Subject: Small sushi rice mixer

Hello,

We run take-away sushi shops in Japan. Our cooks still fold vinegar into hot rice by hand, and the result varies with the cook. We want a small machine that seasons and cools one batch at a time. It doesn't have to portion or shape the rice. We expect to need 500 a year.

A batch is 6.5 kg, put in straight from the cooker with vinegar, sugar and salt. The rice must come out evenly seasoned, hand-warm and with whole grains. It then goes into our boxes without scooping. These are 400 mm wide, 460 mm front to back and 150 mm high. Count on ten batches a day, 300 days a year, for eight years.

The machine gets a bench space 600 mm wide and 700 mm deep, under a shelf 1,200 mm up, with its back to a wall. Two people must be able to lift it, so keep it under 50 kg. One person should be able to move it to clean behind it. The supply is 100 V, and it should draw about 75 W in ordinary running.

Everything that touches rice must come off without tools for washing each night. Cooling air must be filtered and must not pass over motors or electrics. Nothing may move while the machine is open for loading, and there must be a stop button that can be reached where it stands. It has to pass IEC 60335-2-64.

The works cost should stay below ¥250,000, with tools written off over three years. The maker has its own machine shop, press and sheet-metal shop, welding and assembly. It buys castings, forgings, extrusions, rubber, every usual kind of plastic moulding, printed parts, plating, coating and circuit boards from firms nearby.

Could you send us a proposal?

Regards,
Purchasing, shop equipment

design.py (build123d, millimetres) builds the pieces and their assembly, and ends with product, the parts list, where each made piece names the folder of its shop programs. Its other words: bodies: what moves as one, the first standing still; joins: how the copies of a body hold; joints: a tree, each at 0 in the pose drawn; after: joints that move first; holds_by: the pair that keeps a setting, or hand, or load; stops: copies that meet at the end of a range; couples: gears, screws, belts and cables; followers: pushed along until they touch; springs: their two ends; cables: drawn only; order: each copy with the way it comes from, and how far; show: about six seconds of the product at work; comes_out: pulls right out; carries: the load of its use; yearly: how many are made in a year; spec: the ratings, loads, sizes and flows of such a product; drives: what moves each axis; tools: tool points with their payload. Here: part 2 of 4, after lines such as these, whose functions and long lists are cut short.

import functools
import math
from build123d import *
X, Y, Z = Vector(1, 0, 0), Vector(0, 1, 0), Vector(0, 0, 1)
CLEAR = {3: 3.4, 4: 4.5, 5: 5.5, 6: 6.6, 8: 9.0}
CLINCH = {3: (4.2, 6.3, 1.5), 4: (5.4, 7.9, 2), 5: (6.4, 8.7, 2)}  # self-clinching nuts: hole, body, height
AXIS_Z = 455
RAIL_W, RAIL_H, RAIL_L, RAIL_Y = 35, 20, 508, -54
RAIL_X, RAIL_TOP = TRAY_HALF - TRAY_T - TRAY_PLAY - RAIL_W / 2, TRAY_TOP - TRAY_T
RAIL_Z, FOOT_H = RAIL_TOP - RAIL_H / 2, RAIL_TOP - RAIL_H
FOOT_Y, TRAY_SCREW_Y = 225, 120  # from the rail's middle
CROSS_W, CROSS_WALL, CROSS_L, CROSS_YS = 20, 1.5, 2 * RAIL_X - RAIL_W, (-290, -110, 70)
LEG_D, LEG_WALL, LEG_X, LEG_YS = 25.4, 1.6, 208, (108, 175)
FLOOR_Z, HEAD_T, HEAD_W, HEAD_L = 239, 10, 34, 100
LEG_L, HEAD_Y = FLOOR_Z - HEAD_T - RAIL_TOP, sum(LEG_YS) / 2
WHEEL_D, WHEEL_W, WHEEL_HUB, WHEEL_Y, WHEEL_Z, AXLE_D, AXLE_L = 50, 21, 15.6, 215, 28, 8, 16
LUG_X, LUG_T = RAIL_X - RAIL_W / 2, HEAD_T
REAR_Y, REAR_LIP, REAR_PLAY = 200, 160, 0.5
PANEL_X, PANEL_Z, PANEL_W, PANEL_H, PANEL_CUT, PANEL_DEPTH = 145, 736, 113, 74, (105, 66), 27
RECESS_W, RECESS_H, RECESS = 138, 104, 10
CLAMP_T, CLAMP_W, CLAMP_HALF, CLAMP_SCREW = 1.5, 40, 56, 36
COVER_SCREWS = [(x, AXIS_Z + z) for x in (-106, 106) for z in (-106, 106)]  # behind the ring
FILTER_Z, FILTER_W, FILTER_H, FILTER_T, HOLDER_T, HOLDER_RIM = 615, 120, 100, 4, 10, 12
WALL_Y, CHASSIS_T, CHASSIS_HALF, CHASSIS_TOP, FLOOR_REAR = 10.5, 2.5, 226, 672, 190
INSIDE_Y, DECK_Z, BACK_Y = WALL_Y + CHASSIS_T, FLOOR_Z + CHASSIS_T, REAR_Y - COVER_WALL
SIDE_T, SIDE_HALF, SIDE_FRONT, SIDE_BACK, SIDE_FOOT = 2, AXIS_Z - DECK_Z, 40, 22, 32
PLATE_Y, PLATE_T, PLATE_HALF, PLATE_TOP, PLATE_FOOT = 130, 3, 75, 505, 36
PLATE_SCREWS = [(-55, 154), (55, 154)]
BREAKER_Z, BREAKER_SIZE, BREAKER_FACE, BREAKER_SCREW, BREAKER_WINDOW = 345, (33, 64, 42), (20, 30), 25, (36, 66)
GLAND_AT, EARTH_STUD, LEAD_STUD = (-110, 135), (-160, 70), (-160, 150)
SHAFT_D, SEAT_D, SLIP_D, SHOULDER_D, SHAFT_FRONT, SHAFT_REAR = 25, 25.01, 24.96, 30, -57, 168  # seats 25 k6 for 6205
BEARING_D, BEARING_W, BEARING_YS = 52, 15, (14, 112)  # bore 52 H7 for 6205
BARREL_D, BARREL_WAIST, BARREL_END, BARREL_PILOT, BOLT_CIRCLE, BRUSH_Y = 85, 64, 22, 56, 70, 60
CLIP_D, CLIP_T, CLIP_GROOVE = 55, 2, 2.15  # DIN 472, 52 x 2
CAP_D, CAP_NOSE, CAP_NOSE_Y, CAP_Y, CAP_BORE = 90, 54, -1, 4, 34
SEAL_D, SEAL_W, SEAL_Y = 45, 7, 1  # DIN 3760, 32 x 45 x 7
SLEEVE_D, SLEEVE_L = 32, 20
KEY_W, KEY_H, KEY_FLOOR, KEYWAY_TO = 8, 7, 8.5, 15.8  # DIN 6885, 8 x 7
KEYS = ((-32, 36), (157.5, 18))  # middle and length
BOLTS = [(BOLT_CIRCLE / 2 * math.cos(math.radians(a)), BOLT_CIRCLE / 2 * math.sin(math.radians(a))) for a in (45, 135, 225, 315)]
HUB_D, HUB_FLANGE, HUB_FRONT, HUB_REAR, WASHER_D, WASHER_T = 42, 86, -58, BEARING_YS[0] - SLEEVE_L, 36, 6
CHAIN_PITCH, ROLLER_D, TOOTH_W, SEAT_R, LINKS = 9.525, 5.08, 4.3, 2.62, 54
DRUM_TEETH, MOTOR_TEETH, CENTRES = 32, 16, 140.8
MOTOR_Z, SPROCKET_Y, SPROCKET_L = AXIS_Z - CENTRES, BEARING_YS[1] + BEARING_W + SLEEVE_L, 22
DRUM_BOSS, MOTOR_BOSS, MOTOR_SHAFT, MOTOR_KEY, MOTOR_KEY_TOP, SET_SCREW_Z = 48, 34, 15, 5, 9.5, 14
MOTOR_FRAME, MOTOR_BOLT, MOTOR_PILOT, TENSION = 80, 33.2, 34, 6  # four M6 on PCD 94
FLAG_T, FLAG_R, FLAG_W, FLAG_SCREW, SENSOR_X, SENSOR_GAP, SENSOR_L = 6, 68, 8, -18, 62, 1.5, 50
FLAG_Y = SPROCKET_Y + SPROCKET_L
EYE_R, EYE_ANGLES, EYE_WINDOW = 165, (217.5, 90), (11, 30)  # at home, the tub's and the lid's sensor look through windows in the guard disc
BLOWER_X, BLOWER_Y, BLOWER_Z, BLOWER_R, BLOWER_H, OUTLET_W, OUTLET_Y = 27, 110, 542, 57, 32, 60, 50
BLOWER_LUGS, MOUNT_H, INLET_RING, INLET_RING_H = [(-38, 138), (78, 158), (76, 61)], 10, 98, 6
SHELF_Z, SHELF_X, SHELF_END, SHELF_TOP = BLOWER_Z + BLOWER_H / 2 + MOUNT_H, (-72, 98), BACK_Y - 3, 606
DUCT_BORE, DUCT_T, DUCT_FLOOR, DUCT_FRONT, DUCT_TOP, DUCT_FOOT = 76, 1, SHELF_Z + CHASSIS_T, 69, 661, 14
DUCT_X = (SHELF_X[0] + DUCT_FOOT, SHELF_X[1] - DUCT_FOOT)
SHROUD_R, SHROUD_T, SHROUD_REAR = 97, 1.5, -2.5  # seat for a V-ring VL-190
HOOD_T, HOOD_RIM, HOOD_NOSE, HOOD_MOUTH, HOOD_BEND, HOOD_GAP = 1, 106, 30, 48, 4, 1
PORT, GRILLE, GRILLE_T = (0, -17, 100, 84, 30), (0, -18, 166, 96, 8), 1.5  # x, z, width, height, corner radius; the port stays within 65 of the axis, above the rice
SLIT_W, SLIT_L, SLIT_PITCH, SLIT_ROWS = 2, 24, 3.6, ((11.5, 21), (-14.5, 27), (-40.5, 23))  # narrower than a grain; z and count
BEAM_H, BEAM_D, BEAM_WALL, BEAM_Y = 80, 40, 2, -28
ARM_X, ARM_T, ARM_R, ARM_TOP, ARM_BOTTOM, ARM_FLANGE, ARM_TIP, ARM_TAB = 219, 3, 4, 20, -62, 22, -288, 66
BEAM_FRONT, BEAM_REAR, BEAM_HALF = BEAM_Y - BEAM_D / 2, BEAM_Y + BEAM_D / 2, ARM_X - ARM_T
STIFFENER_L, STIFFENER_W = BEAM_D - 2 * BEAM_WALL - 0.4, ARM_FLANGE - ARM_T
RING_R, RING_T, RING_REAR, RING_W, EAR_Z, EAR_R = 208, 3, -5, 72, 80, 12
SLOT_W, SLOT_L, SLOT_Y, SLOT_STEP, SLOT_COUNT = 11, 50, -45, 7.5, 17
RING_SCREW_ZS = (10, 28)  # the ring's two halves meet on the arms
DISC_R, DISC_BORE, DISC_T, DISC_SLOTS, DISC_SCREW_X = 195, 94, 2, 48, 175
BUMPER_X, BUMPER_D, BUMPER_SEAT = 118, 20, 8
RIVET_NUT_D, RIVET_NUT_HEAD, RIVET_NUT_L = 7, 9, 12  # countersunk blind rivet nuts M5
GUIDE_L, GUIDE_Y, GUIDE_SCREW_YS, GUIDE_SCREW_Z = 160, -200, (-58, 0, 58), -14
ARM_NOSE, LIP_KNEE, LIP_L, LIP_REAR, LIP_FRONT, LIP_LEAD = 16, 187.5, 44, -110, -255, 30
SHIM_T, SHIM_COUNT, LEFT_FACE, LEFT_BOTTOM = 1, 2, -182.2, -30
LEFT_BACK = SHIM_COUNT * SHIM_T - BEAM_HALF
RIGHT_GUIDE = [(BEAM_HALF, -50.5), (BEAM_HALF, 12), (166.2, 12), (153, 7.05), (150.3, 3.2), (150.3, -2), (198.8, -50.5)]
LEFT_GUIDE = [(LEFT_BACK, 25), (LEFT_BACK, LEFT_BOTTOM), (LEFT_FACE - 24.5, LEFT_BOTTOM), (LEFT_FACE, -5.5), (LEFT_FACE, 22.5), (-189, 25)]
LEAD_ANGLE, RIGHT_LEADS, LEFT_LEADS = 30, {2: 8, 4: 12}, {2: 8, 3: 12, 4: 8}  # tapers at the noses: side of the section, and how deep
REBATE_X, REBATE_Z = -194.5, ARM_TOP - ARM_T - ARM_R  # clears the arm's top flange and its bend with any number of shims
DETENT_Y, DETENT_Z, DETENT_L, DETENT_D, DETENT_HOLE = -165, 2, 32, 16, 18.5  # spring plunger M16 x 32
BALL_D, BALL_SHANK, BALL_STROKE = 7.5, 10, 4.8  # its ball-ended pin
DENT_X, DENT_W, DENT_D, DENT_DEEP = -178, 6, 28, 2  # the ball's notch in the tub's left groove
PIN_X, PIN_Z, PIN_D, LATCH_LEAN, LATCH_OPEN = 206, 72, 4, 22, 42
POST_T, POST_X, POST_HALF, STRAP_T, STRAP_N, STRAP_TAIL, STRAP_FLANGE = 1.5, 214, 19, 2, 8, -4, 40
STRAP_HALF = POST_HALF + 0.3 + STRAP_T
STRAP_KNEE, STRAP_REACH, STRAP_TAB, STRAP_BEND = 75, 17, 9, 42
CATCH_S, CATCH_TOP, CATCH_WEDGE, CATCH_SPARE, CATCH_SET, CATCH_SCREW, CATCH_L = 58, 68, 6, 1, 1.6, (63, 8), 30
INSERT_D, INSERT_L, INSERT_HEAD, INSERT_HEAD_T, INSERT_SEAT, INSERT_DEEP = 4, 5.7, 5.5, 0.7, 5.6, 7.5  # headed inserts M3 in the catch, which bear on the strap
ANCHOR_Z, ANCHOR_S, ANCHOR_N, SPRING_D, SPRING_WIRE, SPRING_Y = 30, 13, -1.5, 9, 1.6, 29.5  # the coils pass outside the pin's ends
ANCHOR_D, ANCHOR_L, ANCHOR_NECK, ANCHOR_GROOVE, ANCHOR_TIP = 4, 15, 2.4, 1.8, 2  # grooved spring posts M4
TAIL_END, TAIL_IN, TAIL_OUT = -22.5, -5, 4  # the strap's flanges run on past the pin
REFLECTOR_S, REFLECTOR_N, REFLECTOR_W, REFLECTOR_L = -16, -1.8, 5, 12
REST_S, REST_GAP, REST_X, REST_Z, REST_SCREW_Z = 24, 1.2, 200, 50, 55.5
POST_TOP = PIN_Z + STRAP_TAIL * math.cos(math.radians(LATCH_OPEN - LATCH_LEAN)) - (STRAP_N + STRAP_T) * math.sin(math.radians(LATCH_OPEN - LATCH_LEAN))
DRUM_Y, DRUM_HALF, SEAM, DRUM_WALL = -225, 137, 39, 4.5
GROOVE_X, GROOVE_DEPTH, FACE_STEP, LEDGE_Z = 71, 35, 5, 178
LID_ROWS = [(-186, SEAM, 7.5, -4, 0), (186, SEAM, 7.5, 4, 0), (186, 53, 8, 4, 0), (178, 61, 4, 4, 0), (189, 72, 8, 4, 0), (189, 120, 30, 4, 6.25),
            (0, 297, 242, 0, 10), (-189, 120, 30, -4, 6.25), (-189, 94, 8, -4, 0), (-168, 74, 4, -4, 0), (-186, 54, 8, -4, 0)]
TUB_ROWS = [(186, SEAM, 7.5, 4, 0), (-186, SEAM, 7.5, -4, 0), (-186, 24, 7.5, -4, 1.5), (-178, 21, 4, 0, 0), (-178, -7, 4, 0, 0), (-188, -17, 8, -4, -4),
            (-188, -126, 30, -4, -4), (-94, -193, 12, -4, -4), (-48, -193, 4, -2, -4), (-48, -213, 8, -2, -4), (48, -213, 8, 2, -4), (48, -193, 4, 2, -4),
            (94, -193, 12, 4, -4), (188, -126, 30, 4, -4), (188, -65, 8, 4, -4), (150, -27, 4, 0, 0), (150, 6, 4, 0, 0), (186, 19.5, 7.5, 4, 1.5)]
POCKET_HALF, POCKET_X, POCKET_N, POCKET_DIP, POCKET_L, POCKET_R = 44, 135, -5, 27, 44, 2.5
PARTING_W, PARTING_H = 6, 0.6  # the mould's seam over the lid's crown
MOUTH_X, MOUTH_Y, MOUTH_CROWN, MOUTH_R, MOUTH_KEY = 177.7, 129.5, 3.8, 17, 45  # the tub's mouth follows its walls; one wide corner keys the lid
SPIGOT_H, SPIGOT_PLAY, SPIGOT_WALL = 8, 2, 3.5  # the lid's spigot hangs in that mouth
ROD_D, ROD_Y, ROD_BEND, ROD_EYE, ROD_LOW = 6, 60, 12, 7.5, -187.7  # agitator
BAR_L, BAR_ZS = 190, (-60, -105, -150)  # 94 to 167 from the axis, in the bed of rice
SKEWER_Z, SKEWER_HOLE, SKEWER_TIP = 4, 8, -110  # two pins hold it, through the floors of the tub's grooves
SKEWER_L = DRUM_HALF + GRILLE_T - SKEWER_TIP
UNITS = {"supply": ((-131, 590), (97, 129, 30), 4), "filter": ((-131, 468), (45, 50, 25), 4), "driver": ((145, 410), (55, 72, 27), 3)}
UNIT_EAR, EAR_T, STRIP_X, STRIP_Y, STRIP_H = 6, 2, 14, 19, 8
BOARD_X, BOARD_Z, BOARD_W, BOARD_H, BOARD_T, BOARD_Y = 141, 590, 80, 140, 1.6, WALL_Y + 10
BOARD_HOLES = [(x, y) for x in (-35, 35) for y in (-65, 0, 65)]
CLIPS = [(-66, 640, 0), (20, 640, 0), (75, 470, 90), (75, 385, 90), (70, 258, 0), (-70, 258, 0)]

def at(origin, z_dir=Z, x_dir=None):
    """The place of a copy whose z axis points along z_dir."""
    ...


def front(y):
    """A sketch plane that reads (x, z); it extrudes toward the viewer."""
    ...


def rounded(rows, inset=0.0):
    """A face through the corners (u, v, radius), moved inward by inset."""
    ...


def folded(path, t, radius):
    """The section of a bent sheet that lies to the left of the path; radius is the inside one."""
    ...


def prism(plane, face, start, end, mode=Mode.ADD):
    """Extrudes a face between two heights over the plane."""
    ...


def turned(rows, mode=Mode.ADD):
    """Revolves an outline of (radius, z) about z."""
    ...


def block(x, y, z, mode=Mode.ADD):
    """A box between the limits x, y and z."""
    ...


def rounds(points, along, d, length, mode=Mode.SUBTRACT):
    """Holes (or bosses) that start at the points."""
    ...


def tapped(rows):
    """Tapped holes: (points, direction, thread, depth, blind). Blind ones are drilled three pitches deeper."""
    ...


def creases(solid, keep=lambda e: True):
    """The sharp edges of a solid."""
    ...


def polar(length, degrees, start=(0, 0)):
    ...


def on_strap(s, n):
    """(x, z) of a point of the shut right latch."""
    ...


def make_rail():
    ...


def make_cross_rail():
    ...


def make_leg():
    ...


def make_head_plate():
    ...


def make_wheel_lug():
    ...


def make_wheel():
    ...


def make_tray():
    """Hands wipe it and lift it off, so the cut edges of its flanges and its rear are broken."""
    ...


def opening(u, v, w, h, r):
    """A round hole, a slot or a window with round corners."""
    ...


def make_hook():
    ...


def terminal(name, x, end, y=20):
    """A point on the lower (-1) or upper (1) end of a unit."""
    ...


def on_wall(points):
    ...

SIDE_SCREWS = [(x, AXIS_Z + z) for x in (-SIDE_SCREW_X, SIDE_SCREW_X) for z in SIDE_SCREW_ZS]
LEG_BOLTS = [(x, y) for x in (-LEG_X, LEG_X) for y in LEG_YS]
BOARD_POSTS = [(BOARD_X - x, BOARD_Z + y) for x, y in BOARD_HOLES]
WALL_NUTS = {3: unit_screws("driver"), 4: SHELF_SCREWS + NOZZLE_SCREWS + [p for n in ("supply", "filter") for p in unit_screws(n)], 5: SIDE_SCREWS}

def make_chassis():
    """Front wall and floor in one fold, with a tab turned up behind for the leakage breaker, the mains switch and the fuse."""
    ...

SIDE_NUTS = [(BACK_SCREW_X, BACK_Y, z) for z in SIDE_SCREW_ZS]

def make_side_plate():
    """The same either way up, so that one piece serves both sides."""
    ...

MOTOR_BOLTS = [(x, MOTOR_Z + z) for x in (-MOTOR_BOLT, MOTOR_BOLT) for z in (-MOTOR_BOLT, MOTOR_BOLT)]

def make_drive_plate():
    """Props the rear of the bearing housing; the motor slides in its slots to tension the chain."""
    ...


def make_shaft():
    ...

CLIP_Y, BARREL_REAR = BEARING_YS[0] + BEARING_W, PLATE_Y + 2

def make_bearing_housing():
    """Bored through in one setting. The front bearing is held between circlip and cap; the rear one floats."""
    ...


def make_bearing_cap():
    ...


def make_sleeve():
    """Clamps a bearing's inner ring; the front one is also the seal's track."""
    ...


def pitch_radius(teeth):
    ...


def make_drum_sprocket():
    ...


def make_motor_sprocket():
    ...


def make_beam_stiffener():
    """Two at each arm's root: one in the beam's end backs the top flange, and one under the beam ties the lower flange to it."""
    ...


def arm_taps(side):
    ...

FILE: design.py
def arm(lip):
    """A channel that opens toward the drum, turned in at its nose, with a tab behind that closes the beam."""
    inner, bend = ARM_X - ARM_FLANGE, ARM_R + ARM_T
    lower, nose = [(ARM_X, ARM_BOTTOM), (ARM_X, ARM_TOP - bend - 2)], -ARM_TIP - bend - 2
    with BuildPart() as channel:
        prism(front(0), folded([(inner, ARM_BOTTOM), (ARM_X, ARM_BOTTOM), (ARM_X, ARM_TOP), (inner, ARM_TOP)], ARM_T, ARM_R), -BEAM_FRONT, nose)
        prism(front(0), folded([(inner, ARM_BOTTOM), *lower], ARM_T, ARM_R), -BEAM_REAR, -BEAM_FRONT)
        prism(Plane.XY, folded([(ARM_X - ARM_NOSE, ARM_TIP), (ARM_X, ARM_TIP), (ARM_X, DRUM_Y)], ARM_T, ARM_R), ARM_BOTTOM + bend + 2, ARM_TOP - bend - 2)
        prism(front(ARM_TIP), rounded([(ARM_X - ARM_NOSE, ARM_BOTTOM), (ARM_X - bend, ARM_BOTTOM, 2), (ARM_X - bend, ARM_TOP, 4), (ARM_X - ARM_NOSE, ARM_TOP, 4)]), -ARM_T, 0)
        prism(Plane.YZ, rounded([(BEAM_FRONT + ARM_T, 0), (BEAM_REAR, 0), (BEAM_REAR, ARM_TAB, 5), (BEAM_FRONT + ARM_T, ARM_TAB, 5)]), BEAM_HALF, ARM_X)
        if lip:  # runs along the lower flank of the deep groove, and carries the tub when it is upside down
            tip = polar(LIP_L, 135, (LIP_KNEE, ARM_BOTTOM))
            prism(front(0), folded([tip, (LIP_KNEE, ARM_BOTTOM), *lower], ARM_T, ARM_R), -LIP_REAR, -LIP_FRONT)
            slope = Plane((tip[0], LIP_FRONT, tip[1]), x_dir=(1, 0, -1), z_dir=(1, 0, 1))
            prism(slope, rounded([(0, 0), (LIP_L - bend, 0), (0, LIP_LEAD)]), -1, ARM_T + 1, Mode.SUBTRACT)  # leads the tub on
        else:  # the ball plunger is screwed in through this hole
            rounds([(ARM_X, DETENT_Y, DETENT_Z)], -X, DETENT_HOLE, ARM_T)
        rounds([(ARM_X, GUIDE_Y + y, GUIDE_SCREW_Z) for y in GUIDE_SCREW_YS], -X, CLEAR[5], ARM_T)
        tapped(arm_taps(1))
    return channel.part


def make_right_arm():
    return arm(True)


def make_left_arm():
    right = arm(False)
    with BuildPart() as left:
        add(right.mirror(Plane.YZ))
    return left.part


def guide_taps(section):
    back = section[0][0]
    return [([(back, y, GUIDE_SCREW_Z) for y in GUIDE_SCREW_YS], X * math.copysign(1, -back), 5, 15, True)]


DETENT_TAPS = [([(LEFT_FACE, DETENT_Y - GUIDE_Y, DETENT_Z)], -X, DETENT_D, LEFT_FACE - LEFT_BACK, False)]


def guide_side(section, k, lead=0):
    """The plane of a guide's side k, facing out; with lead, the taper that lies so far under that side at the nose."""
    a, b = (Vector(x, -GUIDE_L / 2, z) for x, z in (section[k], section[(k + 1) % len(section)]))
    out, angle = Y.cross(b - a).normalized(), math.radians(LEAD_ANGLE if lead else 0)
    return Plane(a - out * lead, z_dir=out * math.cos(angle) - Y * math.sin(angle))


def guide(section, leads, taps, rebate=False):
    with BuildPart() as bar:
        prism(front(0), rounded(section), -GUIDE_L / 2, GUIDE_L / 2)
        for k, lead in leads.items():
            split(bisect_by=guide_side(section, k, lead), keep=Keep.BOTTOM)
        if rebate:
            block((-ARM_X, REBATE_X), (-GUIDE_L, GUIDE_L), (REBATE_Z, 2 * ARM_TOP), Mode.SUBTRACT)
        tapped(taps)
    return bar.part


def make_right_guide():
    return guide(RIGHT_GUIDE, RIGHT_LEADS, guide_taps(RIGHT_GUIDE))


def make_left_guide():
    return guide(LEFT_GUIDE, LEFT_LEADS, guide_taps(LEFT_GUIDE) + DETENT_TAPS, True)


def make_guide_shim():
    """None to four lie behind the left guide. Drawn in the guide's y and z."""
    top = ARM_TOP - ARM_T - ARM_R - 1
    with BuildPart() as shim:
        prism(Plane.XY, opening(0, (top + LEFT_BOTTOM) / 2, GUIDE_L - 10, top - LEFT_BOTTOM, 3), 0, SHIM_T)
        prism(Plane.XY, opening(DETENT_Y - GUIDE_Y, DETENT_Z + DETENT_HOLE / 2, DETENT_HOLE, 2 * DETENT_HOLE, DETENT_HOLE / 2), 0, SHIM_T, Mode.SUBTRACT)
        rounds([(y, GUIDE_SCREW_Z, 0) for y in GUIDE_SCREW_YS], Z, CLEAR[5], SHIM_T)
    return shim.part


BUMPER_L = BEAM_FRONT - DISC_T - DRUM_Y - DRUM_HALF
BUMPER = [(CLEAR[5] / 2, 0), (BUMPER_D / 2, 0), (BUMPER_D / 2, BUMPER_L - 1.5), (BUMPER_D / 2 - 1.5, BUMPER_L), (5, BUMPER_L), (5, BUMPER_SEAT), (CLEAR[5] / 2, BUMPER_SEAT)]


def make_tub_stop():
    with BuildPart() as stop:
        turned(BUMPER)
    return stop.part


def make_guard_disc():
    """Closes the ring's front; spent air passes its slots."""
    angles = [k * 360 / DISC_SLOTS for k in range(DISC_SLOTS) if 2 <= k % (DISC_SLOTS // 2) <= DISC_SLOTS // 2 - 2]
    with BuildPart() as disc:
        with BuildSketch():
            Circle(DISC_R)
            Circle(DISC_BORE, mode=Mode.SUBTRACT)
            with Locations(*[Rot(0, 0, a) * Pos(155, 0) for a in angles if a not in EYE_ANGLES]):
                SlotOverall(62, 8, mode=Mode.SUBTRACT)
            with Locations(*[Rot(0, 0, a) * Pos(EYE_R, 0) for a in EYE_ANGLES]):
                RectangleRounded(*EYE_WINDOW, 3, mode=Mode.SUBTRACT)
            with Locations(*[(side * x, 0) for side in (-1, 1) for x in (BUMPER_X, DISC_SCREW_X)]):
                Circle(CLEAR[5] / 2, mode=Mode.SUBTRACT)
        extrude(amount=DISC_T)
    return disc.part


SHROUD_NOTCH = math.degrees(math.asin((BEAM_H / 2 + 0.1) / (SHROUD_R - SHROUD_T)))


def make_air_shroud():
    """A rolled hoop, notched over the beam. With the hood it makes a turning chamber into which the nozzle blows at every angle. Its z is the product's y."""
    inner = SHROUD_R - SHROUD_T
    with BuildPart() as shroud:
        turned([(inner, BEAM_FRONT), (SHROUD_R, BEAM_FRONT), (SHROUD_R, SHROUD_REAR), (inner, SHROUD_REAR)])
        for middle in (90, 270):
            prism(Plane.XY, rounded([(0, 0), *[polar(2 * SHROUD_R, middle + way * SHROUD_NOTCH) for way in (-1, 1)]]), BEAM_FRONT, BEAM_REAR, Mode.SUBTRACT)
    return shroud.part


HOOD_Y = DRUM_Y + DRUM_HALF + GRILLE_T + HOOD_GAP + HOOD_T
HOOD_H = BEAM_FRONT - DISC_T - HOOD_Y
HOOD = [(HOOD_MOUTH / 2, 0), (HOOD_NOSE, 0), (DISC_BORE, HOOD_H), (HOOD_RIM, HOOD_H)]  # its inside


def make_air_hood():
    """Leads the air round the hub to the middle of the grille; its nose also keeps the grille from backing out."""
    with BuildPart() as hood:
        revolve(Plane.XZ * folded(HOOD[::-1], HOOD_T, HOOD_BEND), Axis.Z)
    return hood.part


RING_SLOTS = [(k - SLOT_COUNT // 2) * SLOT_STEP for k in range(SLOT_COUNT)]


def ring_blank():
    """One strip, bent hot: up an arm, in over the ear, round the crown and down again."""
    x, blend = ARM_X + RING_T, 10
    centre = (math.sqrt((RING_R + blend) ** 2 - (EAR_Z + blend) ** 2), EAR_Z + blend)
    angle = math.atan2(centre[1], centre[0])
    knee = centre[0] - blend * math.tan((math.pi / 2 - angle) / 2)
    right = [(x, 0.5), (x, EAR_Z, EAR_R - RING_T), (knee, EAR_Z, blend)]
    with BuildPart() as ring:
        prism(front(RING_REAR), folded([*right, (0, RING_R / math.sin(angle), RING_R - RING_T), *[(-p[0], *p[1:]) for p in right[::-1]]], RING_T, 0), 0, RING_W)
        for side in (-1, 1):
            rounds([(side * x, BEAM_Y, z) for z in RING_SCREW_ZS], -side * X, CLEAR[3], RING_T)
    return ring.part


def make_ring_half():
    blank = ring_blank()
    with BuildPart() as ring:
        add(blank)
        with BuildPart(mode=Mode.SUBTRACT):
            for angle in RING_SLOTS:
                prism(Plane.XY.rotated((0, angle, 0)), opening(0, SLOT_Y, SLOT_W, SLOT_L, 4), RING_R - 2 * RING_T, RING_R + 1)
    return ring.part


# ---------------------------------------------------------------- latches

PIN_BORE = PIN_D + 0.05
POST_TAPS = [([(PIN_X, way * POST_HALF, ANCHOR_Z)], -way * Y, ANCHOR_D, POST_T, False) for way in (-1, 1)]  # each anchor has a lock nut too
STRAP_TAPS = [([(ANCHOR_N, way * STRAP_HALF, ANCHOR_S)], -way * Y, ANCHOR_D, STRAP_T, False) for way in (-1, 1)]


def make_latch_post():
    """A short channel welded on the arm; the top of its back stops the open strap."""
    inner, flat = PIN_X - 5, POST_X - 2 * POST_T
    with BuildPart() as post:
        prism(Plane.XY, folded([(inner, -POST_HALF), (POST_X, -POST_HALF), (POST_X, POST_HALF), (inner, POST_HALF)], POST_T, POST_T), ARM_TOP, POST_TOP)
        for y in (-POST_HALF, POST_HALF - POST_T):
            prism(Plane.XZ, rounded([(inner, ARM_TOP), (flat, ARM_TOP), (flat, PIN_Z + 5, 5), (inner, PIN_Z + 5, 5)]), y, y + POST_T)
        rounds([(PIN_X, -POST_HALF, PIN_Z)], Y, PIN_BORE, 2 * POST_HALF)
        rounds([(POST_X, 0, REST_SCREW_Z)], -X, CLEAR[3], POST_T)
        tapped(POST_TAPS)
    return post.part


REST_BACK, REST_HALF, REST_BORE = POST_X - POST_T, POST_HALF - 2 * POST_T - 1, PIN_D + 0.3
REST = [(REST_X, REST_Z), (REST_BACK, REST_Z), (REST_BACK, REST_Z + 11), on_strap(REST_S, STRAP_N - REST_GAP), (REST_X, on_strap(REST_S, STRAP_N - REST_GAP)[1])]
REST_TAPS = [([(REST_BACK, 0, REST_SCREW_Z)], -X, 3, 7.5, True)]


def make_latch_rest():
    """Sits in the post, on the pin; it stops the shut strap when there is no lid."""
    with BuildPart() as rest:
        prism(Plane.XZ, rounded(REST), -REST_HALF, REST_HALF)
        rounds([(PIN_X, -REST_HALF, PIN_Z)], Y, REST_BORE, 2 * REST_HALF)
        tapped(REST_TAPS)
    return rest.part


def make_latch_strap():
    """Drawn upright about its pin: x is n, z is s. The catch is set in its slots to the lid at hand."""
    out, flat, web = STRAP_N + STRAP_T, STRAP_N - STRAP_T, STRAP_HALF - 2 * STRAP_T - 0.5
    reach = polar(STRAP_REACH, 90 + STRAP_BEND, (out, STRAP_KNEE))
    with BuildPart() as strap:
        prism(Plane.XZ, folded([(out, STRAP_TAIL), (out, STRAP_KNEE), reach, polar(STRAP_TAB, 90, reach)], STRAP_T, STRAP_T), -web, web)
        fillet(strap.edges().filter_by(Axis.X).group_by(Axis.Z)[-1], 4)
        prism(Plane.XY, folded([(flat - 1, -STRAP_HALF), (out, -STRAP_HALF), (out, STRAP_HALF), (flat - 1, STRAP_HALF)], STRAP_T, STRAP_T), STRAP_TAIL, STRAP_FLANGE)
        for y in (-STRAP_HALF, STRAP_HALF - STRAP_T):
            prism(Plane.XZ, rounded([(TAIL_IN, TAIL_END, 2), (TAIL_OUT, TAIL_END, 4.5), (TAIL_OUT, STRAP_TAIL - 3), (flat, STRAP_TAIL),
                                     (flat, STRAP_FLANGE), (flat - 1, STRAP_FLANGE), (TAIL_IN, ANCHOR_S + 3, 4)]), y, y + STRAP_T)
        rounds([(0, -STRAP_HALF, 0)], Y, PIN_BORE, 2 * STRAP_HALF)
        for way in (-1, 1):
            prism(Plane.YZ, opening(way * CATCH_SCREW[1], CATCH_SCREW[0], CLEAR[3], CLEAR[3] + 2 * CATCH_SET, CLEAR[3] / 2), STRAP_N, out, Mode.SUBTRACT)
        tapped(STRAP_TAPS)
    return strap.part


def pocket_floor(s):
    """n of the pocket's floor at s."""
    return POCKET_N - (s - CATCH_S) * math.tan(math.radians(POCKET_DIP))


def pocket_ledge(n):
    """s of the pocket's lower wall at n: it rises inward."""
    return CATCH_S - (n - POCKET_N) * math.tan(math.radians(CATCH_WEDGE))


CATCH = [(STRAP_N, pocket_ledge(STRAP_N)), (STRAP_N, CATCH_TOP), *[(pocket_floor(s) + CATCH_SPARE, s) for s in (CATCH_TOP, CATCH_S + 1.5)], (POCKET_N + 2, pocket_ledge(POCKET_N + 2))]
CATCH_INSERTS = [(STRAP_N, way * CATCH_SCREW[1], CATCH_SCREW[0]) for way in (-1, 1)]


def make_catch():
    """A self-locking wedge: it rides up the pocket's lower wall and draws the lid down on the tub, and the tub on its guides."""
    with BuildPart() as catch:
        prism(Plane.XZ, rounded(CATCH), -CATCH_L / 2, CATCH_L / 2)
        with Locations(*[at(p, X) for p in CATCH_INSERTS]):
            CounterBoreHole(INSERT_D / 2, INSERT_SEAT / 2, INSERT_HEAD_T, INSERT_DEEP)
    return catch.part


PIN_GROOVE, PIN_GROOVE_D, PIN_GROOVE_W, PIN_END = STRAP_HALF + 0.1, 3.2, 0.65, STRAP_HALF + 2.2  # grooves for DIN 6799, 3.2
PIN = [(0, -PIN_END), (PIN_D / 2 - 0.4, -PIN_END), (PIN_D / 2, 0.4 - PIN_END), (PIN_D / 2, PIN_END - 0.4), (PIN_D / 2 - 0.4, PIN_END), (0, PIN_END)]


def make_latch_pin():
    with BuildPart() as pin:
        turned(PIN)
        for z in (PIN_GROOVE, -PIN_GROOVE - PIN_GROOVE_W):
            turned([(PIN_GROOVE_D / 2, z), (PIN_D, z), (PIN_D, z + PIN_GROOVE_W), (PIN_GROOVE_D / 2, z + PIN_GROOVE_W)], Mode.SUBTRACT)
    return pin.part


SPRING_ENDS = Vector(PIN_X, 0, ANCHOR_Z), Vector(on_strap(ANCHOR_S, ANCHOR_N)[0], 0, on_strap(ANCHOR_S, ANCHOR_N)[1])
SPRING_L = (SPRING_ENDS[1] - SPRING_ENDS[0]).length - ANCHOR_D


def make_latch_spring():
    """Two on each latch. Their line crosses the pin's axis on the way, so they hold the strap shut (0.65 N m, 7 N at the tab) and open."""
    with BuildPart() as spring:
        turned([(SPRING_D / 2 - SPRING_WIRE, 0), (SPRING_D / 2, 0), (SPRING_D / 2, SPRING_L), (SPRING_D / 2 - SPRING_WIRE, SPRING_L)])
    return spring.part


# ---------------------------------------------------------------- drum

def shell_end(lid, stepped, inset):
    """The half of a shell on one side of the mould's parting; with inset, the room inside it."""
    rows, face = LID_ROWS if lid else TUB_ROWS, -DRUM_HALF
    with BuildPart() as end:
        loft([front(0) * rounded([(x + dx, z + dz, r) for x, z, r, dx, dz in rows], inset), front(face - 1) * rounded(rows, inset)], ruled=True)
        plan = [(-220, 10), (-220, face), *([(-5, face, 12), (5, face + FACE_STEP, 8)] if stepped else []), (220, face + FACE_STEP * stepped), (220, 10)]
        prism(Plane.XY, rounded(plan if lid else [(-r[0], *r[1:]) for r in plan[::-1]], inset), -300, 300, Mode.INTERSECT)
        if lid:
            for x in (-GROOVE_X, GROOVE_X):
                with BuildPart(mode=Mode.SUBTRACT) as ledge:
                    prism(Plane.XY, rounded([(x - 24, face - 10), (x + 24, face - 10), (x + 11, -72), (x - 11, -72)], -inset), LEDGE_Z - inset, 240)
                    fillet(ledge.edges().filter_by(lambda e: e.center().Y > face and e.center().Z < 230), 3 + inset)
            fillet(creases(end.part, lambda e: face + 12 < e.center().Y < -1), 7 - inset)
        fillet(creases(end.part, lambda e: e.center().Y < -1), 6.5 - inset)
        floor = face + GROOVE_DEPTH
        run = [(face - 10, 66), (floor + 5, 76), (floor + 5, 300), (face - 10, 300)] if lid else [(face - 10, -300), (floor + 5, -300), (floor + 5, 12), (face - 10, 14)]
        for x in (-GROOVE_X, GROOVE_X):
            with BuildPart(mode=Mode.SUBTRACT) as groove:
                prism(Plane.XY, rounded([(x - 11, face - 10), (x + 11, face - 10), (x + 6, floor), (x - 6, floor)], -inset), -290, 290)
                prism(Plane.YZ, rounded(run, -inset), -200, 200, Mode.INTERSECT)
                fillet(groove.edges().filter_by(lambda e: e.center().Y > face and abs(e.center().Z) < 250), 3 + inset)
        fillet(creases(end.part, lambda e: e.center().Y < -1), 5 - inset)
    return end.part


def mouth(inset):
    """The tub's opening, or an outline within it."""
    x, y = MOUTH_X, MOUTH_Y
    return rounded([(-x, -y, MOUTH_R), (x, -y, MOUTH_R), (x + MOUTH_CROWN, 0, 200), (x, y, MOUTH_R), (-x, y, MOUTH_KEY), (-x - MOUTH_CROWN, 0, 200)], inset)


@functools.cache
def shell_body(lid, inset=0.0):
    """A shell as its mould shapes it. Half of its front is set back behind a rim bead: the lid's right, the tub's left."""
    way = 1 if lid else -1
    ends = [shell_end(lid, True, inset), shell_end(lid, False, inset).mirror(Plane.XZ)]
    with BuildPart() as body:
        add(ends)
        with BuildPart() as bead:
            with Locations((way * 81, 11 - DRUM_HALF, SEAM + way * 8.2)):
                Box(206 - 2 * inset, 24 - 2 * inset, 16.4 - 2 * inset)
            fillet(bead.edges(), 8 - inset)
        if inset:
            prism(Plane.YZ, rounded([(y - DRUM_HALF, SEAM + way * z) for y, z in ((7, 11), (11, 11), (11, 17), (9, 14))][::way]), *sorted((way * 2, way * 176)))
        if lid:
            crest = on_strap(CATCH_S + POCKET_L * math.cos(math.radians(POCKET_DIP)), POCKET_N - POCKET_L * math.sin(math.radians(POCKET_DIP)))
            section = [on_strap(pocket_ledge(30), 30), (215, 200), (POCKET_X, 200), (POCKET_X, 165), (*crest, 60), on_strap(CATCH_S, POCKET_N)]
            with BuildPart(mode=Mode.SUBTRACT) as pocket:
                prism(front(0), rounded(section, -inset), -POCKET_HALF - inset, POCKET_HALF + inset)
                fillet(creases(pocket.part, lambda e: e.center().X < 199 and e.center().Z < 190), POCKET_R + inset)
                mirror(about=Plane.YZ)
            if not inset:
                skin = [end.shell() for end in ends]
                fillet(creases(body.part, lambda e: abs(e.center().Y) < POCKET_HALF + 1 and e.center().Z > 100 and min(s.distance_to(e @ 0.5) for s in skin) < 0.01), POCKET_R)
                with BuildPart():
                    prism(front(0), rounded([(x + dx, z + dz, r) for x, z, r, dx, dz in LID_ROWS], -PARTING_H), -PARTING_W / 2, PARTING_W / 2)
                    block((3 - POCKET_X, POCKET_X - 3), (-PARTING_W, PARTING_W), (SEAM + SPIGOT_H, 300), Mode.INTERSECT)
            with BuildPart() as spigot:
                prism(Plane.XY, mouth(SPIGOT_PLAY + inset), SEAM - SPIGOT_H + inset, SEAM + inset + 1)
                if inset:
                    prism(Plane.XY, mouth(SPIGOT_PLAY - 0.5), SEAM + inset, SEAM + inset + 1)
                    fillet(spigot.faces().filter_by(Plane.XY).sort_by(Axis.Z)[1].inner_wires()[0].edges(), inset)
                else:
                    fillet(spigot.edges().group_by(Axis.Z)[0], 2)  # leads the lid on
        arrow = [(30, 68), (46, 110), (14, 110)] if lid else [(30, 26), (14, -15), (46, -15)]  # the arrows meet when the lid is on the right way round
        prism(front(FACE_STEP * lid - DRUM_HALF + inset), rounded(arrow, 0.7 * inset), -1, 1)
    return body.part


LID_MOUTH = SPIGOT_PLAY + SPIGOT_WALL
DENT = Vector(DENT_X + DENT_DEEP - DENT_D / 2, DETENT_Y - DRUM_Y - DENT_W / 2, DETENT_Z)


def make_tub():
    outer, room = shell_body(False), shell_body(False, DRUM_WALL)
    with BuildPart() as tub:
        add(outer)
        add(room, mode=Mode.SUBTRACT)
        prism(Plane.XY, mouth(0), SEAM - DRUM_WALL - 1, SEAM + 1, Mode.SUBTRACT)
        prism(front(DRUM_HALF), opening(*PORT), -1, DRUM_WALL + 1, Mode.SUBTRACT)
        rounds([(x, -DRUM_HALF, SKEWER_Z) for x in (-GROOVE_X, GROOVE_X)], Y, SKEWER_HOLE, 2 * DRUM_HALF)
        rounds([DENT], Y, DENT_D, DENT_W)
    return tub.part


def make_lid():
    outer, room = shell_body(True), shell_body(True, DRUM_WALL)
    with BuildPart() as lid:
        add(outer)
        add(room, mode=Mode.SUBTRACT)
        prism(Plane.XY, mouth(LID_MOUTH), SEAM - SPIGOT_H - 1, SEAM + DRUM_WALL + 1, Mode.SUBTRACT)
    return lid.part


def make_air_grille():
    """Covers the tub's port from outside: air goes in at its middle and comes out round it. It is also the handle of the agitator's pins."""
    with BuildPart() as grille:
        with BuildSketch():
            add(opening(*GRILLE))
            for z, count in SLIT_ROWS:
                with Locations((0, z)):
                    with GridLocations(SLIT_PITCH, 0, count, 1):
                        SlotOverall(SLIT_L, SLIT_W, rotation=90, mode=Mode.SUBTRACT)
        extrude(amount=GRILLE_T)
        rounds([(x, SKEWER_Z, 0) for x in (-GROOVE_X, GROOVE_X)], Z, ROD_D + 0.1, GRILLE_T)
    return grille.part


ROD_X = GROOVE_X + ROD_EYE


def make_agitator_rod():
    """A U that stands on the tub's floor, with an eye for a pin at each end."""
    with BuildPart() as rod:
        with BuildLine(Plane.XZ):
            FilletPolyline((-ROD_X, SKEWER_Z), (-ROD_X, ROD_LOW), (ROD_X, ROD_LOW), (ROD_X, SKEWER_Z), radius=ROD_BEND)
            CenterArc((GROOVE_X, SKEWER_Z), ROD_EYE, 0, 270)
            CenterArc((-GROOVE_X, SKEWER_Z), ROD_EYE, -90, 270)
        with BuildSketch(Plane.YZ.offset(GROOVE_X)):
            with Locations((0, SKEWER_Z - ROD_EYE)):
                Circle(ROD_D / 2)
        sweep()
    return rod.part


def make_agitator_pin():
    with BuildPart() as pin:
        Cylinder(ROD_D / 2, SKEWER_L, align=(Align.CENTER, Align.CENTER, Align.MIN))
        chamfer(pin.edges().filter_by(GeomType.CIRCLE), 1)
    return pin.part


def make_agitator_bar():
    with BuildPart() as bar:
        Cylinder(ROD_D / 2, BAR_L)
        chamfer(bar.edges().filter_by(GeomType.CIRCLE), 0.5)
    return bar.part


def make_control_board():
    with BuildPart() as board:
        prism(Plane.XY, opening(0, 0, BOARD_W, BOARD_H, 3), 0, BOARD_T)
        rounds([(x, y, 0) for x, y in BOARD_HOLES], Z, 3.2, BOARD_T)
    return board.part


# ---------------------------------------------------------------- bought parts

HEADS = {"ISO4762": {4: (7, 4, 3), 5: (8.5, 5, 4), 6: (10, 6, 5), 8: (13, 8, 6)}, "ISO7380": {3: (5.7, 1.65, 2), 4: (7.6, 2.2, 2.5), 5: (9.5, 2.75, 3)},
         "ISO7045": {3: (5.6, 2.4, 2), 4: (8, 3.1, 2.5)}, "ISO10642": {6: (13.44, 3.72, 4)}, "TAPPING": {4.2: (8, 3.4, 2.5)}, "ISO4026": {5: (5, 0, 2.5)}}


@functools.cache
def make_screw(name):
    kind, size = name.split()
    d, length = map(float, size.lstrip("M").split("x"))
    head, high, key = HEADS[kind][d]
    r, top = head / 2, 0 if kind == "ISO10642" else high
    crown = {"ISO4762": [(r, 0), (r, high, d / 10)], "ISO7380": [(r, 0), (r, 0.15 * high), (0.7 * r, 0.75 * high), (0.4 * r, high)], "ISO10642": [(r, 0)], "ISO4026": []}.get(kind, [(r, 0), (r, high, 0.55 * high)])
    with BuildPart() as screw:
        turned([(0, -length), (0.4 * d, -length), (d / 2, 0.1 * d - length), (d / 2, top - high), *crown, (0, top)])
        with BuildSketch(Plane.XY.offset(top)):
            RegularPolygon(key / 2, 6, major_radius=False)
        extrude(amount=-0.35 * d, mode=Mode.SUBTRACT)
    return screw.part


@functools.cache
def make_ring(bore, outside, high):
    """Washers, bearing rings, standoffs and the like."""
    with BuildPart() as ring:
        turned([(bore / 2, 0), (outside / 2, 0), (outside / 2, high), (bore / 2, high)])
    return ring.part


@functools.cache
def make_nut(d, flats, high):
    with BuildPart() as nut:
        with BuildSketch():
            RegularPolygon(flats / 2, 6, major_radius=False)
            Circle(d / 2, mode=Mode.SUBTRACT)
        extrude(amount=high)
    return nut.part


def make_bolt(d, length, flats, high):
    with BuildPart() as bolt:
        with BuildSketch():
            RegularPolygon(flats / 2, 6, major_radius=False)
        extrude(amount=high)
        turned([(0, -length), (0.4 * d, -length), (d / 2, 0.1 * d - length), (d / 2, 0), (0, 0)])
    return bolt.part


@functools.cache
def make_clinch_nut(d):
    shank, body, high = CLINCH[d]
    return make_stack((shank, -0.9, 0), (body, 0, high), bore=d)


def make_stack(*steps, bore=0):
    """A round part from (diameter, from, to) steps."""
    with BuildPart() as stack:
        turned([(bore / 2, steps[0][1]), *[(d / 2, z) for d, *ends in steps for z in ends], (bore / 2, steps[-1][2])])
    return stack.part


def make_open_clip(bore, outside, high, gap):
    with BuildPart() as clip:
        turned([(bore / 2, 0), (outside / 2, 0), (outside / 2, high), (bore / 2, high)])
        block((0, outside), (-gap / 2, gap / 2), (0, high), Mode.SUBTRACT)
    return clip.part


def make_lip_seal():
    r, lip = SEAL_D / 2, SLEEVE_D / 2
    with BuildPart() as seal:
        turned([(lip + 1, 0), (r, 0), (r, SEAL_W), (r - 1.5, SEAL_W), (r - 1.5, 1.5), (lip + 2, 1.5), (lip + 2, 6), (lip + 1, 6), (lip - 0.2, 4.5), (lip + 1, 2.5)])
    return seal.part


def make_key(length):
    with BuildPart() as key:
        prism(Plane.YZ, opening(0, 0, KEY_W, length, KEY_W / 2), KEY_FLOOR, KEY_FLOOR + KEY_H)
    return key.part


def make_chain():
    """Drawn about the drum sprocket, with the motor's toward -x."""
    big = [Vector(*polar(pitch_radius(DRUM_TEETH), k * 360 / DRUM_TEETH)) for k in range(10)]
    small = [Vector(*polar(pitch_radius(MOTOR_TEETH), 180 - k * 360 / MOTOR_TEETH, (-CENTRES, 0))) for k in (3, 2, 1, 0)]
    free = LINKS // 2 - 12
    half = big + [big[-1] + (small[0] - big[-1]) * (k / free) for k in range(1, free)] + small
    pins = half + [Vector(p.X, -p.Y) for p in half[-2:0:-1]]
    with BuildPart() as chain:
        with BuildSketch() as plates:
            with Locations(*pins):
                Circle(4.3)
            add(rounded([(p.X, p.Y) for p in pins], -3).cut(rounded([(p.X, p.Y) for p in pins], 3)))
        for z in (-2.85, TOOTH_W + 0.25):
            prism(Plane.XY, plates.sketch.face(), z, z + 2.6)
        rounds([p - Z for p in pins], Z, ROLLER_D, TOOTH_W + 2, Mode.ADD)
    return chain.part


def make_gearmotor():
    """Gearhead, motor and brake behind the mounting face."""
    with BuildPart() as motor:
        prism(Plane.XY, opening(0, 0, MOTOR_FRAME, MOTOR_FRAME, 6), -54, 0)
        turned([(0, -112), (30, -112, 3), (30, -86), (38, -86, 4), (38, -54), (MOTOR_PILOT / 2, -54), (MOTOR_PILOT / 2, 3), (0, 3)])
        block((-12, 12), (25, 46), (-104, -60))  # lead outlet with its plug
        rounds([(0, 0, -20)], Z, MOTOR_SHAFT + 0.1, 23)
        rounds([(x, z - MOTOR_Z, 0) for x, z in MOTOR_BOLTS], -Z, 6, 16)
    return motor.part


def make_motor_shaft():
    with BuildPart() as shaft:
        turned([(0, -20), (7.49, -20), (7.49, 39.5), (7, 40), (0, 40)])
        prism(Plane.YZ, opening(0, 27, MOTOR_KEY, 24, MOTOR_KEY / 2), 0, MOTOR_KEY_TOP)
    return shaft.part

def make_blower():
    """Origin on the wheel's axis, at half height; it draws from above and blows to the front."""
    h, left, mouth = BLOWER_H / 2, -BLOWER_X - OUTLET_W / 2, OUTLET_Y - BLOWER_Y
    with BuildPart() as blower:
        for x, y in BLOWER_LUGS:
            with BuildSketch(Plane.XY.offset(h - 4)):
                SlotCenterPoint(((x - BLOWER_X) / 2, (y - BLOWER_Y) / 2), (x - BLOWER_X, y - BLOWER_Y), 12)
            extrude(amount=4)
        for wall, mode in ((0, Mode.ADD), (2, Mode.SUBTRACT)):
            rounds([(0, 0, wall - h)], Z, 2 * (BLOWER_R - 5 - wall), 2 * (h - wall), mode)
            prism(Plane.XY, rounded([(left + wall, mouth), (left + OUTLET_W - wall, mouth), (left + OUTLET_W - wall, BLOWER_R - wall), (left + wall, BLOWER_R - wall, BLOWER_R - wall)]), wall - h, h - wall, mode)
        rounds([(0, 0, h)], Z, INLET_RING, INLET_RING_H, Mode.ADD)
        rounds([(0, 0, 0)], Z, 72, h + INLET_RING_H)
        rounds([(0, 0, 2 - h)], Z, 30, 16, Mode.ADD)  # stator
        rounds([(x - BLOWER_X, y - BLOWER_Y, h) for x, y in BLOWER_LUGS], -Z, CLEAR[4], 4)
    return blower.part


def make_blower_wheel():
    with BuildPart() as wheel:
        turned([(15.05, -12), (44, -12), (44, -10.5), (18, -10.5), (18, 5, 3), (0, 5), (0, 2), (15.05, 2)])
        with Locations((0, 0, 0.5)):
            with PolarLocations(39, 20):
                Box(9, 1, 23, rotation=(0, 0, 25))
    return wheel.part


def make_rubber_mount():
    with BuildPart() as mount:
        turned([(0, -MOUNT_H), (5, -MOUNT_H), (5, 0), (2, 0), (2, 10), (0, 10)])
        rounds([(0, 0, -MOUNT_H)], Z, 4, 5)
    return mount.part


def make_outlet_seal():
    """A foam strip round the blower's outlet, squeezed by a third in the nozzle."""
    with BuildPart() as seal:
        prism(front(OUTLET_Y), opening(0, BLOWER_Z, OUTLET_W + 3, BLOWER_H + 3, 1.5), -5, 0)
        prism(front(OUTLET_Y), opening(0, BLOWER_Z, OUTLET_W, BLOWER_H, 0), -5, 0, Mode.SUBTRACT)
    return seal.part


def make_duct_seal():
    """A foam strip in the rear cover; the edges of duct and shelf squeeze it by a third."""
    (left, right), low, high = DUCT_X, SHELF_Z + 1, DUCT_TOP
    with BuildPart() as seal:
        for grow, mode in ((7, Mode.ADD), (-9, Mode.SUBTRACT)):
            prism(front(BACK_Y), opening((left + right) / 2, (low + high) / 2, right - left + grow, high - low + grow, 2), 0, 4.5, mode)
    return seal.part


def make_v_ring():
    """Drawn as stretched on the shroud; its lip wipes the front cover."""
    r = SHROUD_R - 0.2
    with BuildPart() as ring:
        turned([(r, BEAM_REAR), (r + 6.5, BEAM_REAR), (r + 6.5, -4.5), (r + 1.5, -4), (r + 6.5, -0.5), (r + 6, 0.3), (r, SHROUD_REAR)])
    return ring.part


def make_rivet_nut():
    """Drawn without the bulge that setting raises behind the wall"""
    r, head = RIVET_NUT_D / 2, RIVET_NUT_HEAD / 2
    with BuildPart() as nut:
        turned([(2.5, -RIVET_NUT_L), (r, -RIVET_NUT_L), (r, r - head), (head, 0), (2.5, 0)])
    return nut.part


def make_insert():
    """Drawn without its knurl, which melts into the hole's wall"""
    return make_stack((INSERT_D, -INSERT_L, -INSERT_HEAD_T), (INSERT_HEAD, -INSERT_HEAD_T, 0), bore=3)


def make_spring_post():
    """Origin in its groove, which places the spring's hook."""
    w = ANCHOR_GROOVE / 2
    return make_stack((ANCHOR_D, ANCHOR_TIP - ANCHOR_L, -w), (ANCHOR_NECK, -w, w), (ANCHOR_D, w, ANCHOR_TIP))


def make_reflector():
    with BuildPart() as strip:
        prism(Plane.XY, opening(0, 0, REFLECTOR_W, REFLECTOR_L, 0), 0, 0.5)
    return strip.part


def make_leakage_breaker():
    """z points out of the machine, from the inside of the chassis' tab."""
    w, h, deep = BREAKER_SIZE
    with BuildPart() as breaker:
        prism(Plane.XY, opening(0, 0, w, h, 2), -deep, 0)
        prism(Plane.XY, opening(0, 0, *BREAKER_FACE, 2), 0, 5)
        block((-7, 7), (2, 8), (5, 14))  # lever
        rounds([(0, -8, 5)], Z, 6, 2, Mode.ADD)  # test button
        rounds([(0, y, 0) for y in (-BREAKER_SCREW, BREAKER_SCREW)], -Z, 3, 8)
    return breaker.part


def make_air_filter():
    with BuildPart() as mesh:
        prism(Plane.XY, opening(0, 0, FILTER_W, FILTER_H, 5), 0, FILTER_T)
        prism(Plane.XY, opening(0, FILTER_H / 2 + 5, 40, 30, 6), 0, FILTER_T)  # pull tab
        with Locations((0, 0, 0)):
            with GridLocations(8, 8, 13, 10):
                Box(7, 7, 3 * FILTER_T, mode=Mode.SUBTRACT)
    return mesh.part


def unit_place(name):
    return at(on_wall([UNITS[name][0]])[0], Y, -X)


def make_unit(name, strips=()):
    """An electrical unit on two ears, with its shrouded terminal strips; z points away from the wall."""
    _, (w, h, high), screw = UNITS[name]
    with BuildPart() as unit:
        prism(Plane.XY, opening(0, 0, w, h, 2), 0, high)
        prism(Plane.XY, opening(0, 0, 16, h + 4 * UNIT_EAR, 4), 0, EAR_T)
        rounds([(0, way * (h / 2 + UNIT_EAR), 0) for way in (-1, 1)], Z, CLEAR[screw], EAR_T)
        for place in strips:
            with Locations(unit_place(name).inverse() * place):
                Box(16, 10, STRIP_H, align=(Align.CENTER, Align.CENTER, Align.MIN))
    return unit.part


def make_touch_panel():
    """z points to the viewer, from the floor of the recess."""
    with BuildPart() as panel:
        prism(Plane.XY, opening(0, 0, PANEL_W, PANEL_H, 1.5), 0, 4)
        prism(Plane.XY, opening(0, 0, PANEL_CUT[0] - 1, PANEL_CUT[1] - 1, 3.5), -PANEL_DEPTH, 0)
        block((-46, 46), (-20, 20), (3, 4), Mode.SUBTRACT)
        rounds([(x, 0, -PANEL_DEPTH) for x in (-CLAMP_SCREW, CLAMP_SCREW)], Z, 3, 8)
    return panel.part


def make_touch_glass():
    with BuildPart() as glass:
        block((-46, 46), (-20, 20), (3, 3.8))
    return glass.part


def make_rocker():
    with BuildPart() as rocker:
        block((-10.5, 10.5), (-7.5, 7.5), (0, 2))
        block((-9.5, 9.5), (-6.35, 6.35), (-11, 0))
        block((-3.9, 3.9), (-2.4, 2.4), (-17, -11))
        prism(Plane.XZ, rounded([(-8.3, 2), (8.3, 2), (8.3, 5), (0, 3), (-8.3, 3)]), -5, 5)
    return rocker.part


def make_ring_lug():
    with BuildPart() as lug:
        prism(Plane.XY, opening(4, 0, 16, 8, 4), 0, 0.8)
        block((8, 16), (-2, 2), (0, 4))
        rounds([(0, 0, 0)], Z, 4.3, 0.8)
    return lug.part


def make_cable_clip():
    with BuildPart() as clip:
        block((-10, 10), (-12, 12), (0, 1.5))
        prism(Plane.YZ, opening(0, 9, 20, 18, 4), -2.5, 2.5)
        prism(Plane.YZ, opening(0, 9, 17, 15, 2.5), -2.5, 2.5, Mode.SUBTRACT)
    return clip.part


def make_mains_plug():
    with BuildPart() as plug:
        prism(Plane.XY, rounded([(-12, 0, 2), (12, 0, 2), (12, 22, 6), (5, 38), (-5, 38), (-12, 22, 6)]), 0, 24)
        for x in (-6.35, 6.35):  # JIS C 8303: two blades and an earth pin
            block((x - 0.75, x + 0.75), (-17, 0), (13.85, 20.15))
        rounds([(0, 0, 5.1)], -Y, 4.75, 20, Mode.ADD)
    return plug.part


def make_detent_ball():
    with BuildPart() as ball:
        turned([(0, -BALL_SHANK), (BALL_D / 2, -BALL_SHANK), (BALL_D / 2, BALL_D / 2, BALL_D / 2), (0, BALL_D / 2)])
    return ball.part


def make_detent_body():
    with BuildPart() as body:
        turned([(0, -DETENT_L), (DETENT_D / 2, -DETENT_L), (DETENT_D / 2, -1.2), (DETENT_D / 2 - 1.2, 0), (BALL_D / 2 + 0.03, 0), (BALL_D / 2 + 0.03, -16), (0, -16)])
    return body.part


# ---------------------------------------------------------------- places

AXLE = at((0, 0, AXIS_Z), Y, Z)  # turned pieces of the drum joint, keyways up
MOTOR = at((0, PLATE_Y, MOTOR_Z), Y, Z)
CARRIER = Location((0, 0, AXIS_Z))
DRUM = Location((0, DRUM_Y, AXIS_Z))
STIFFENER_Y = BEAM_FRONT + BEAM_WALL + STIFFENER_L / 2
PANEL = at((PANEL_X, RECESS, PANEL_Z), -Y, X)
HOLDER = at((0, REAR_Y, FILTER_Z), Y, -X)
BLOWER = Location((BLOWER_X, BLOWER_Y, BLOWER_Z))
SIDES = (1, -1)  # copy 1 is on the right
TURNS = [Rot(0, 0, 0), Rot(0, 0, 180)]
STIFFENERS = [*[Location((side * (BEAM_HALF - STIFFENER_W / 2), STIFFENER_Y, ARM_TOP - ARM_T)) for side in SIDES],
              *[at((side * (ARM_X - ARM_FLANGE), STIFFENER_Y, ARM_BOTTOM + ARM_T + STIFFENER_W / 2), side * X, Z) for side in SIDES]]
POSTS = [DRUM * turn for turn in TURNS]
STRAPS = [post * Location((PIN_X, 0, PIN_Z), (0, -LATCH_LEAN, 0)) for post in POSTS]
ANCHORS = [[Vector(side * p.X, DRUM_Y + way * SPRING_Y, AXIS_Z + p.Z) for p in SPRING_ENDS] + [Y * way] for side in SIDES for way in (-1, 1)]  # lower, upper, outward
SHAFT_ENDS = [at((0, HUB_FRONT - WASHER_T, AXIS_Z), -Y), at((0, FLAG_Y + FLAG_T, AXIS_Z), Y)]
SENSOR_Y = FLAG_Y - SENSOR_GAP - SENSOR_L
EARTHS = [at((*EARTH_STUD, DECK_Z), Z, X), at((*LEAD_STUD, FLOOR_Z), -Z, X)]
PLUG_AT = Vector(30, 150, 0)
FILTER_ENDS = [at(terminal("filter", STRIP_X, end, STRIP_Y), end * Z, X) for end in (-1, 1)]
SUPPLY_ENDS = [at(terminal("supply", STRIP_X, -1, STRIP_Y), -Z, X), at((UNITS["supply"][0][0] + UNITS["supply"][1][0] / 2, INSIDE_Y + 9, CLIPS[0][1]), X, Z)]

if __name__ == "__main__":
    rail, cross_rail, leg, head_plate, lug, wheel = make_rail(), make_cross_rail(), make_leg(), make_head_plate(), make_wheel_lug(), make_wheel()
    side_plate, hook, sleeve, tub_stop, ring_half = make_side_plate(), make_hook(), make_sleeve(), make_tub_stop(), make_ring_half()
    post, strap, catch, pin, spring = make_latch_post(), make_latch_strap(), make_catch(), make_latch_pin(), make_latch_spring()
    rod, bar, mount, ring_lug, cable_clip = make_agitator_rod(), make_agitator_bar(), make_rubber_mount(), make_ring_lug(), make_cable_clip()
    foot, axle = make_stack((26, -FOOT_H, 0), (6, 0, 10)), make_stack((6, -9.5, 0), (AXLE_D, 0, AXLE_L), (13, AXLE_L, AXLE_L + 5))
    rest, shim, skewer, reflector, anchor = make_latch_rest(), make_guide_shim(), make_agitator_pin(), make_reflector(), make_spring_post()
    stiffener, insert = make_beam_stiffener(), make_insert()
    sensor, eye, stud, e_clip = make_stack((8, 0, SENSOR_L)), make_stack((12, 0, SENSOR_L)), make_stack((4, 0, 12)), make_open_clip(3.2, 7, 0.6, 2.6)
    assembly = Compound(children=[
        *[turn * Location((RAIL_X, side * RAIL_Y, RAIL_Z)) * rail for side, turn in zip(SIDES, TURNS)],  # Rail
        *[Location((0, y, RAIL_Z)) * cross_rail for y in CROSS_YS],  # Cross rail
        *[Location((x, y, RAIL_TOP)) * leg for x, y in LEG_BOLTS],  # Leg
        *[Location((side * LEG_X, HEAD_Y, FLOOR_Z - HEAD_T)) * head_plate for side in SIDES],  # Head plate
        *[at((x, WHEEL_Y, WHEEL_Z), X, Y) * lug for x in (LUG_X, -LUG_X - LUG_T)],  # Wheel lug
        *[at((side * (LUG_X - 0.2), WHEEL_Y, WHEEL_Z), -side * X) * wheel for side in SIDES],  # Wheel
        *[at((side * LUG_X, WHEEL_Y, WHEEL_Z), -side * X) * axle for side in SIDES],  # Wheel axle
        *[Location((side * RAIL_X, RAIL_Y + y, FOOT_H)) * foot for side in SIDES for y in (-FOOT_Y, FOOT_Y)],  # Foot
        Location() * make_tray(),  # Tray-1
        *[at((side * (RAIL_X + RAIL_W / 2), RAIL_Y + y, RAIL_Z), side * X) * make_screw("ISO4762 M4x8") for side in SIDES for y in (-TRAY_SCREW_Y, TRAY_SCREW_Y)],  # Tray screw

        Location() * make_chassis(),  # Chassis-1
        *[at(p, -Y) * make_ring(4, 7.1, 10) for p in on_wall(COVER_SCREWS)],  # Cover standoff
        *[at((x, WALL_Y, z), Y) * make_ring(3, 4.2, 10) for x, z in BOARD_POSTS],  # Board standoff
        *[at((x, WALL_Y, z), -Y) * make_clinch_nut(3) for x, z in WALL_NUTS[3]],  # M3 clinch nut
        *[at((x, WALL_Y, z), -Y) * make_clinch_nut(4) for x, z in WALL_NUTS[4]],  # M4 clinch nut
        *[at((x, WALL_Y, z), -Y) * make_clinch_nut(5) for x, z in WALL_NUTS[5]],  # M5 clinch nut
        *[at((x, y, FLOOR_Z), -Z) * make_clinch_nut(5) for x, y in PLATE_SCREWS],  # Floor nut
        *[place * Pos(0, 0, -CHASSIS_T) * stud for place in EARTHS],  # Earth stud
        *[place * ring_lug for place in EARTHS],  # Earth lug
        *[place * Pos(0, 0, 0.8) * make_ring(4.3, 8, 0.5) for place in EARTHS],  # Toothed washer
        *[place * Pos(0, 0, 1.3) * make_nut(4, 7, 3.2) for place in EARTHS],  # Earth nut
        *[CARRIER * Rot(0, turn, 0) * side_plate for turn in (0, 180)],  # Side plate
        *[at((side * x, y - SIDE_T, AXIS_Z + z), -Y) * make_clinch_nut(4) for side in SIDES for x, y, z in SIDE_NUTS],  # Side plate nut
        *[at((x, INSIDE_Y + SIDE_T, z), Y) * make_screw("ISO4762 M5x8") for x, z in SIDE_SCREWS],  # Side plate screw
        *[Location((x, y, DECK_Z + SIDE_T)) * make_ring(8.4, 23, 4) for x, y in LEG_BOLTS],  # Leg washer
        *[Location((x, y, DECK_Z + SIDE_T + 4)) * make_screw("ISO4762 M8x20") for x, y in LEG_BOLTS],  # Leg bolt

        AXLE * make_bearing_housing(),  # Bearing housing-1
        AXLE * Pos(0, 0, CLIP_Y) * make_open_clip(46, CLIP_D, CLIP_T, 10),  # Circlip-1
        AXLE * make_shaft(),  # Shaft-1
        *[AXLE * Pos(0, 0, y) * make_ring(SHAFT_D, 33.6, BEARING_W) for y in BEARING_YS],  # Bearing inner ring
        *[AXLE * Pos(0, 0, y) * make_ring(34.2, BEARING_D, BEARING_W) for y in BEARING_YS],  # Bearing outer ring
        at((-BARREL_WAIST / 2, BRUSH_Y, AXIS_Z), -X) * make_stack((3, (SHOULDER_D - BARREL_WAIST) / 2, -10), (6, -10, 0), (10, 0, 6)),  # Earthing brush-1
        AXLE * make_bearing_cap(),  # Bearing cap-1
        AXLE * Pos(0, 0, SEAL_Y) * make_lip_seal(),  # Lip seal-1
        *[at((x, CAP_Y, AXIS_Z + z), -Y) * make_screw("ISO10642 M6x20") for x, z in BOLTS],  # Cap screw
        *[AXLE * Pos(0, 0, y) * sleeve for y in (HUB_REAR, SPROCKET_Y - SLEEVE_L)],  # Sleeve
        AXLE * Pos(0, 0, HUB_REAR + 1) * make_ring(SLEEVE_D - 0.8, 52, 2),  # Slinger-1
        AXLE * Pos(0, 0, KEYS[0][0]) * make_key(KEYS[0][1]),  # Hub key-1
        AXLE * Pos(0, 0, KEYS[1][0]) * make_key(KEYS[1][1]),  # Sprocket key-1

        Location() * make_drive_plate(),  # Drive plate-1
        *[at((x, PLATE_Y + PLATE_T, AXIS_Z + z), Y) * make_screw("ISO4762 M6x14") for x, z in BOLTS],  # Housing screw
        *[Location((x, y, DECK_Z + PLATE_T)) * make_screw("ISO4762 M5x8") for x, y in PLATE_SCREWS],  # Drive plate screw
        MOTOR * make_gearmotor(),  # Gearmotor-1
        MOTOR * make_motor_shaft(),  # Gearmotor shaft-1
        *[at((x, PLATE_Y + PLATE_T, z), Y) * make_ring(6.4, 12, 1.6) for x, z in MOTOR_BOLTS],  # Motor washer
        *[at((x, PLATE_Y + PLATE_T + 1.6, z), Y) * make_bolt(6, 16, 10, 4) for x, z in MOTOR_BOLTS],  # Motor bolt
        AXLE * Pos(0, 0, SPROCKET_Y) * make_drum_sprocket(),  # Drum sprocket-1
        AXLE * Pos(-CENTRES, 0, SPROCKET_Y) * make_motor_sprocket(),  # Motor sprocket-1
        Location((0, SPROCKET_Y + SET_SCREW_Z, MOTOR_Z + MOTOR_KEY_TOP + 6)) * make_screw("ISO4026 M5x6"),  # Set screw-1
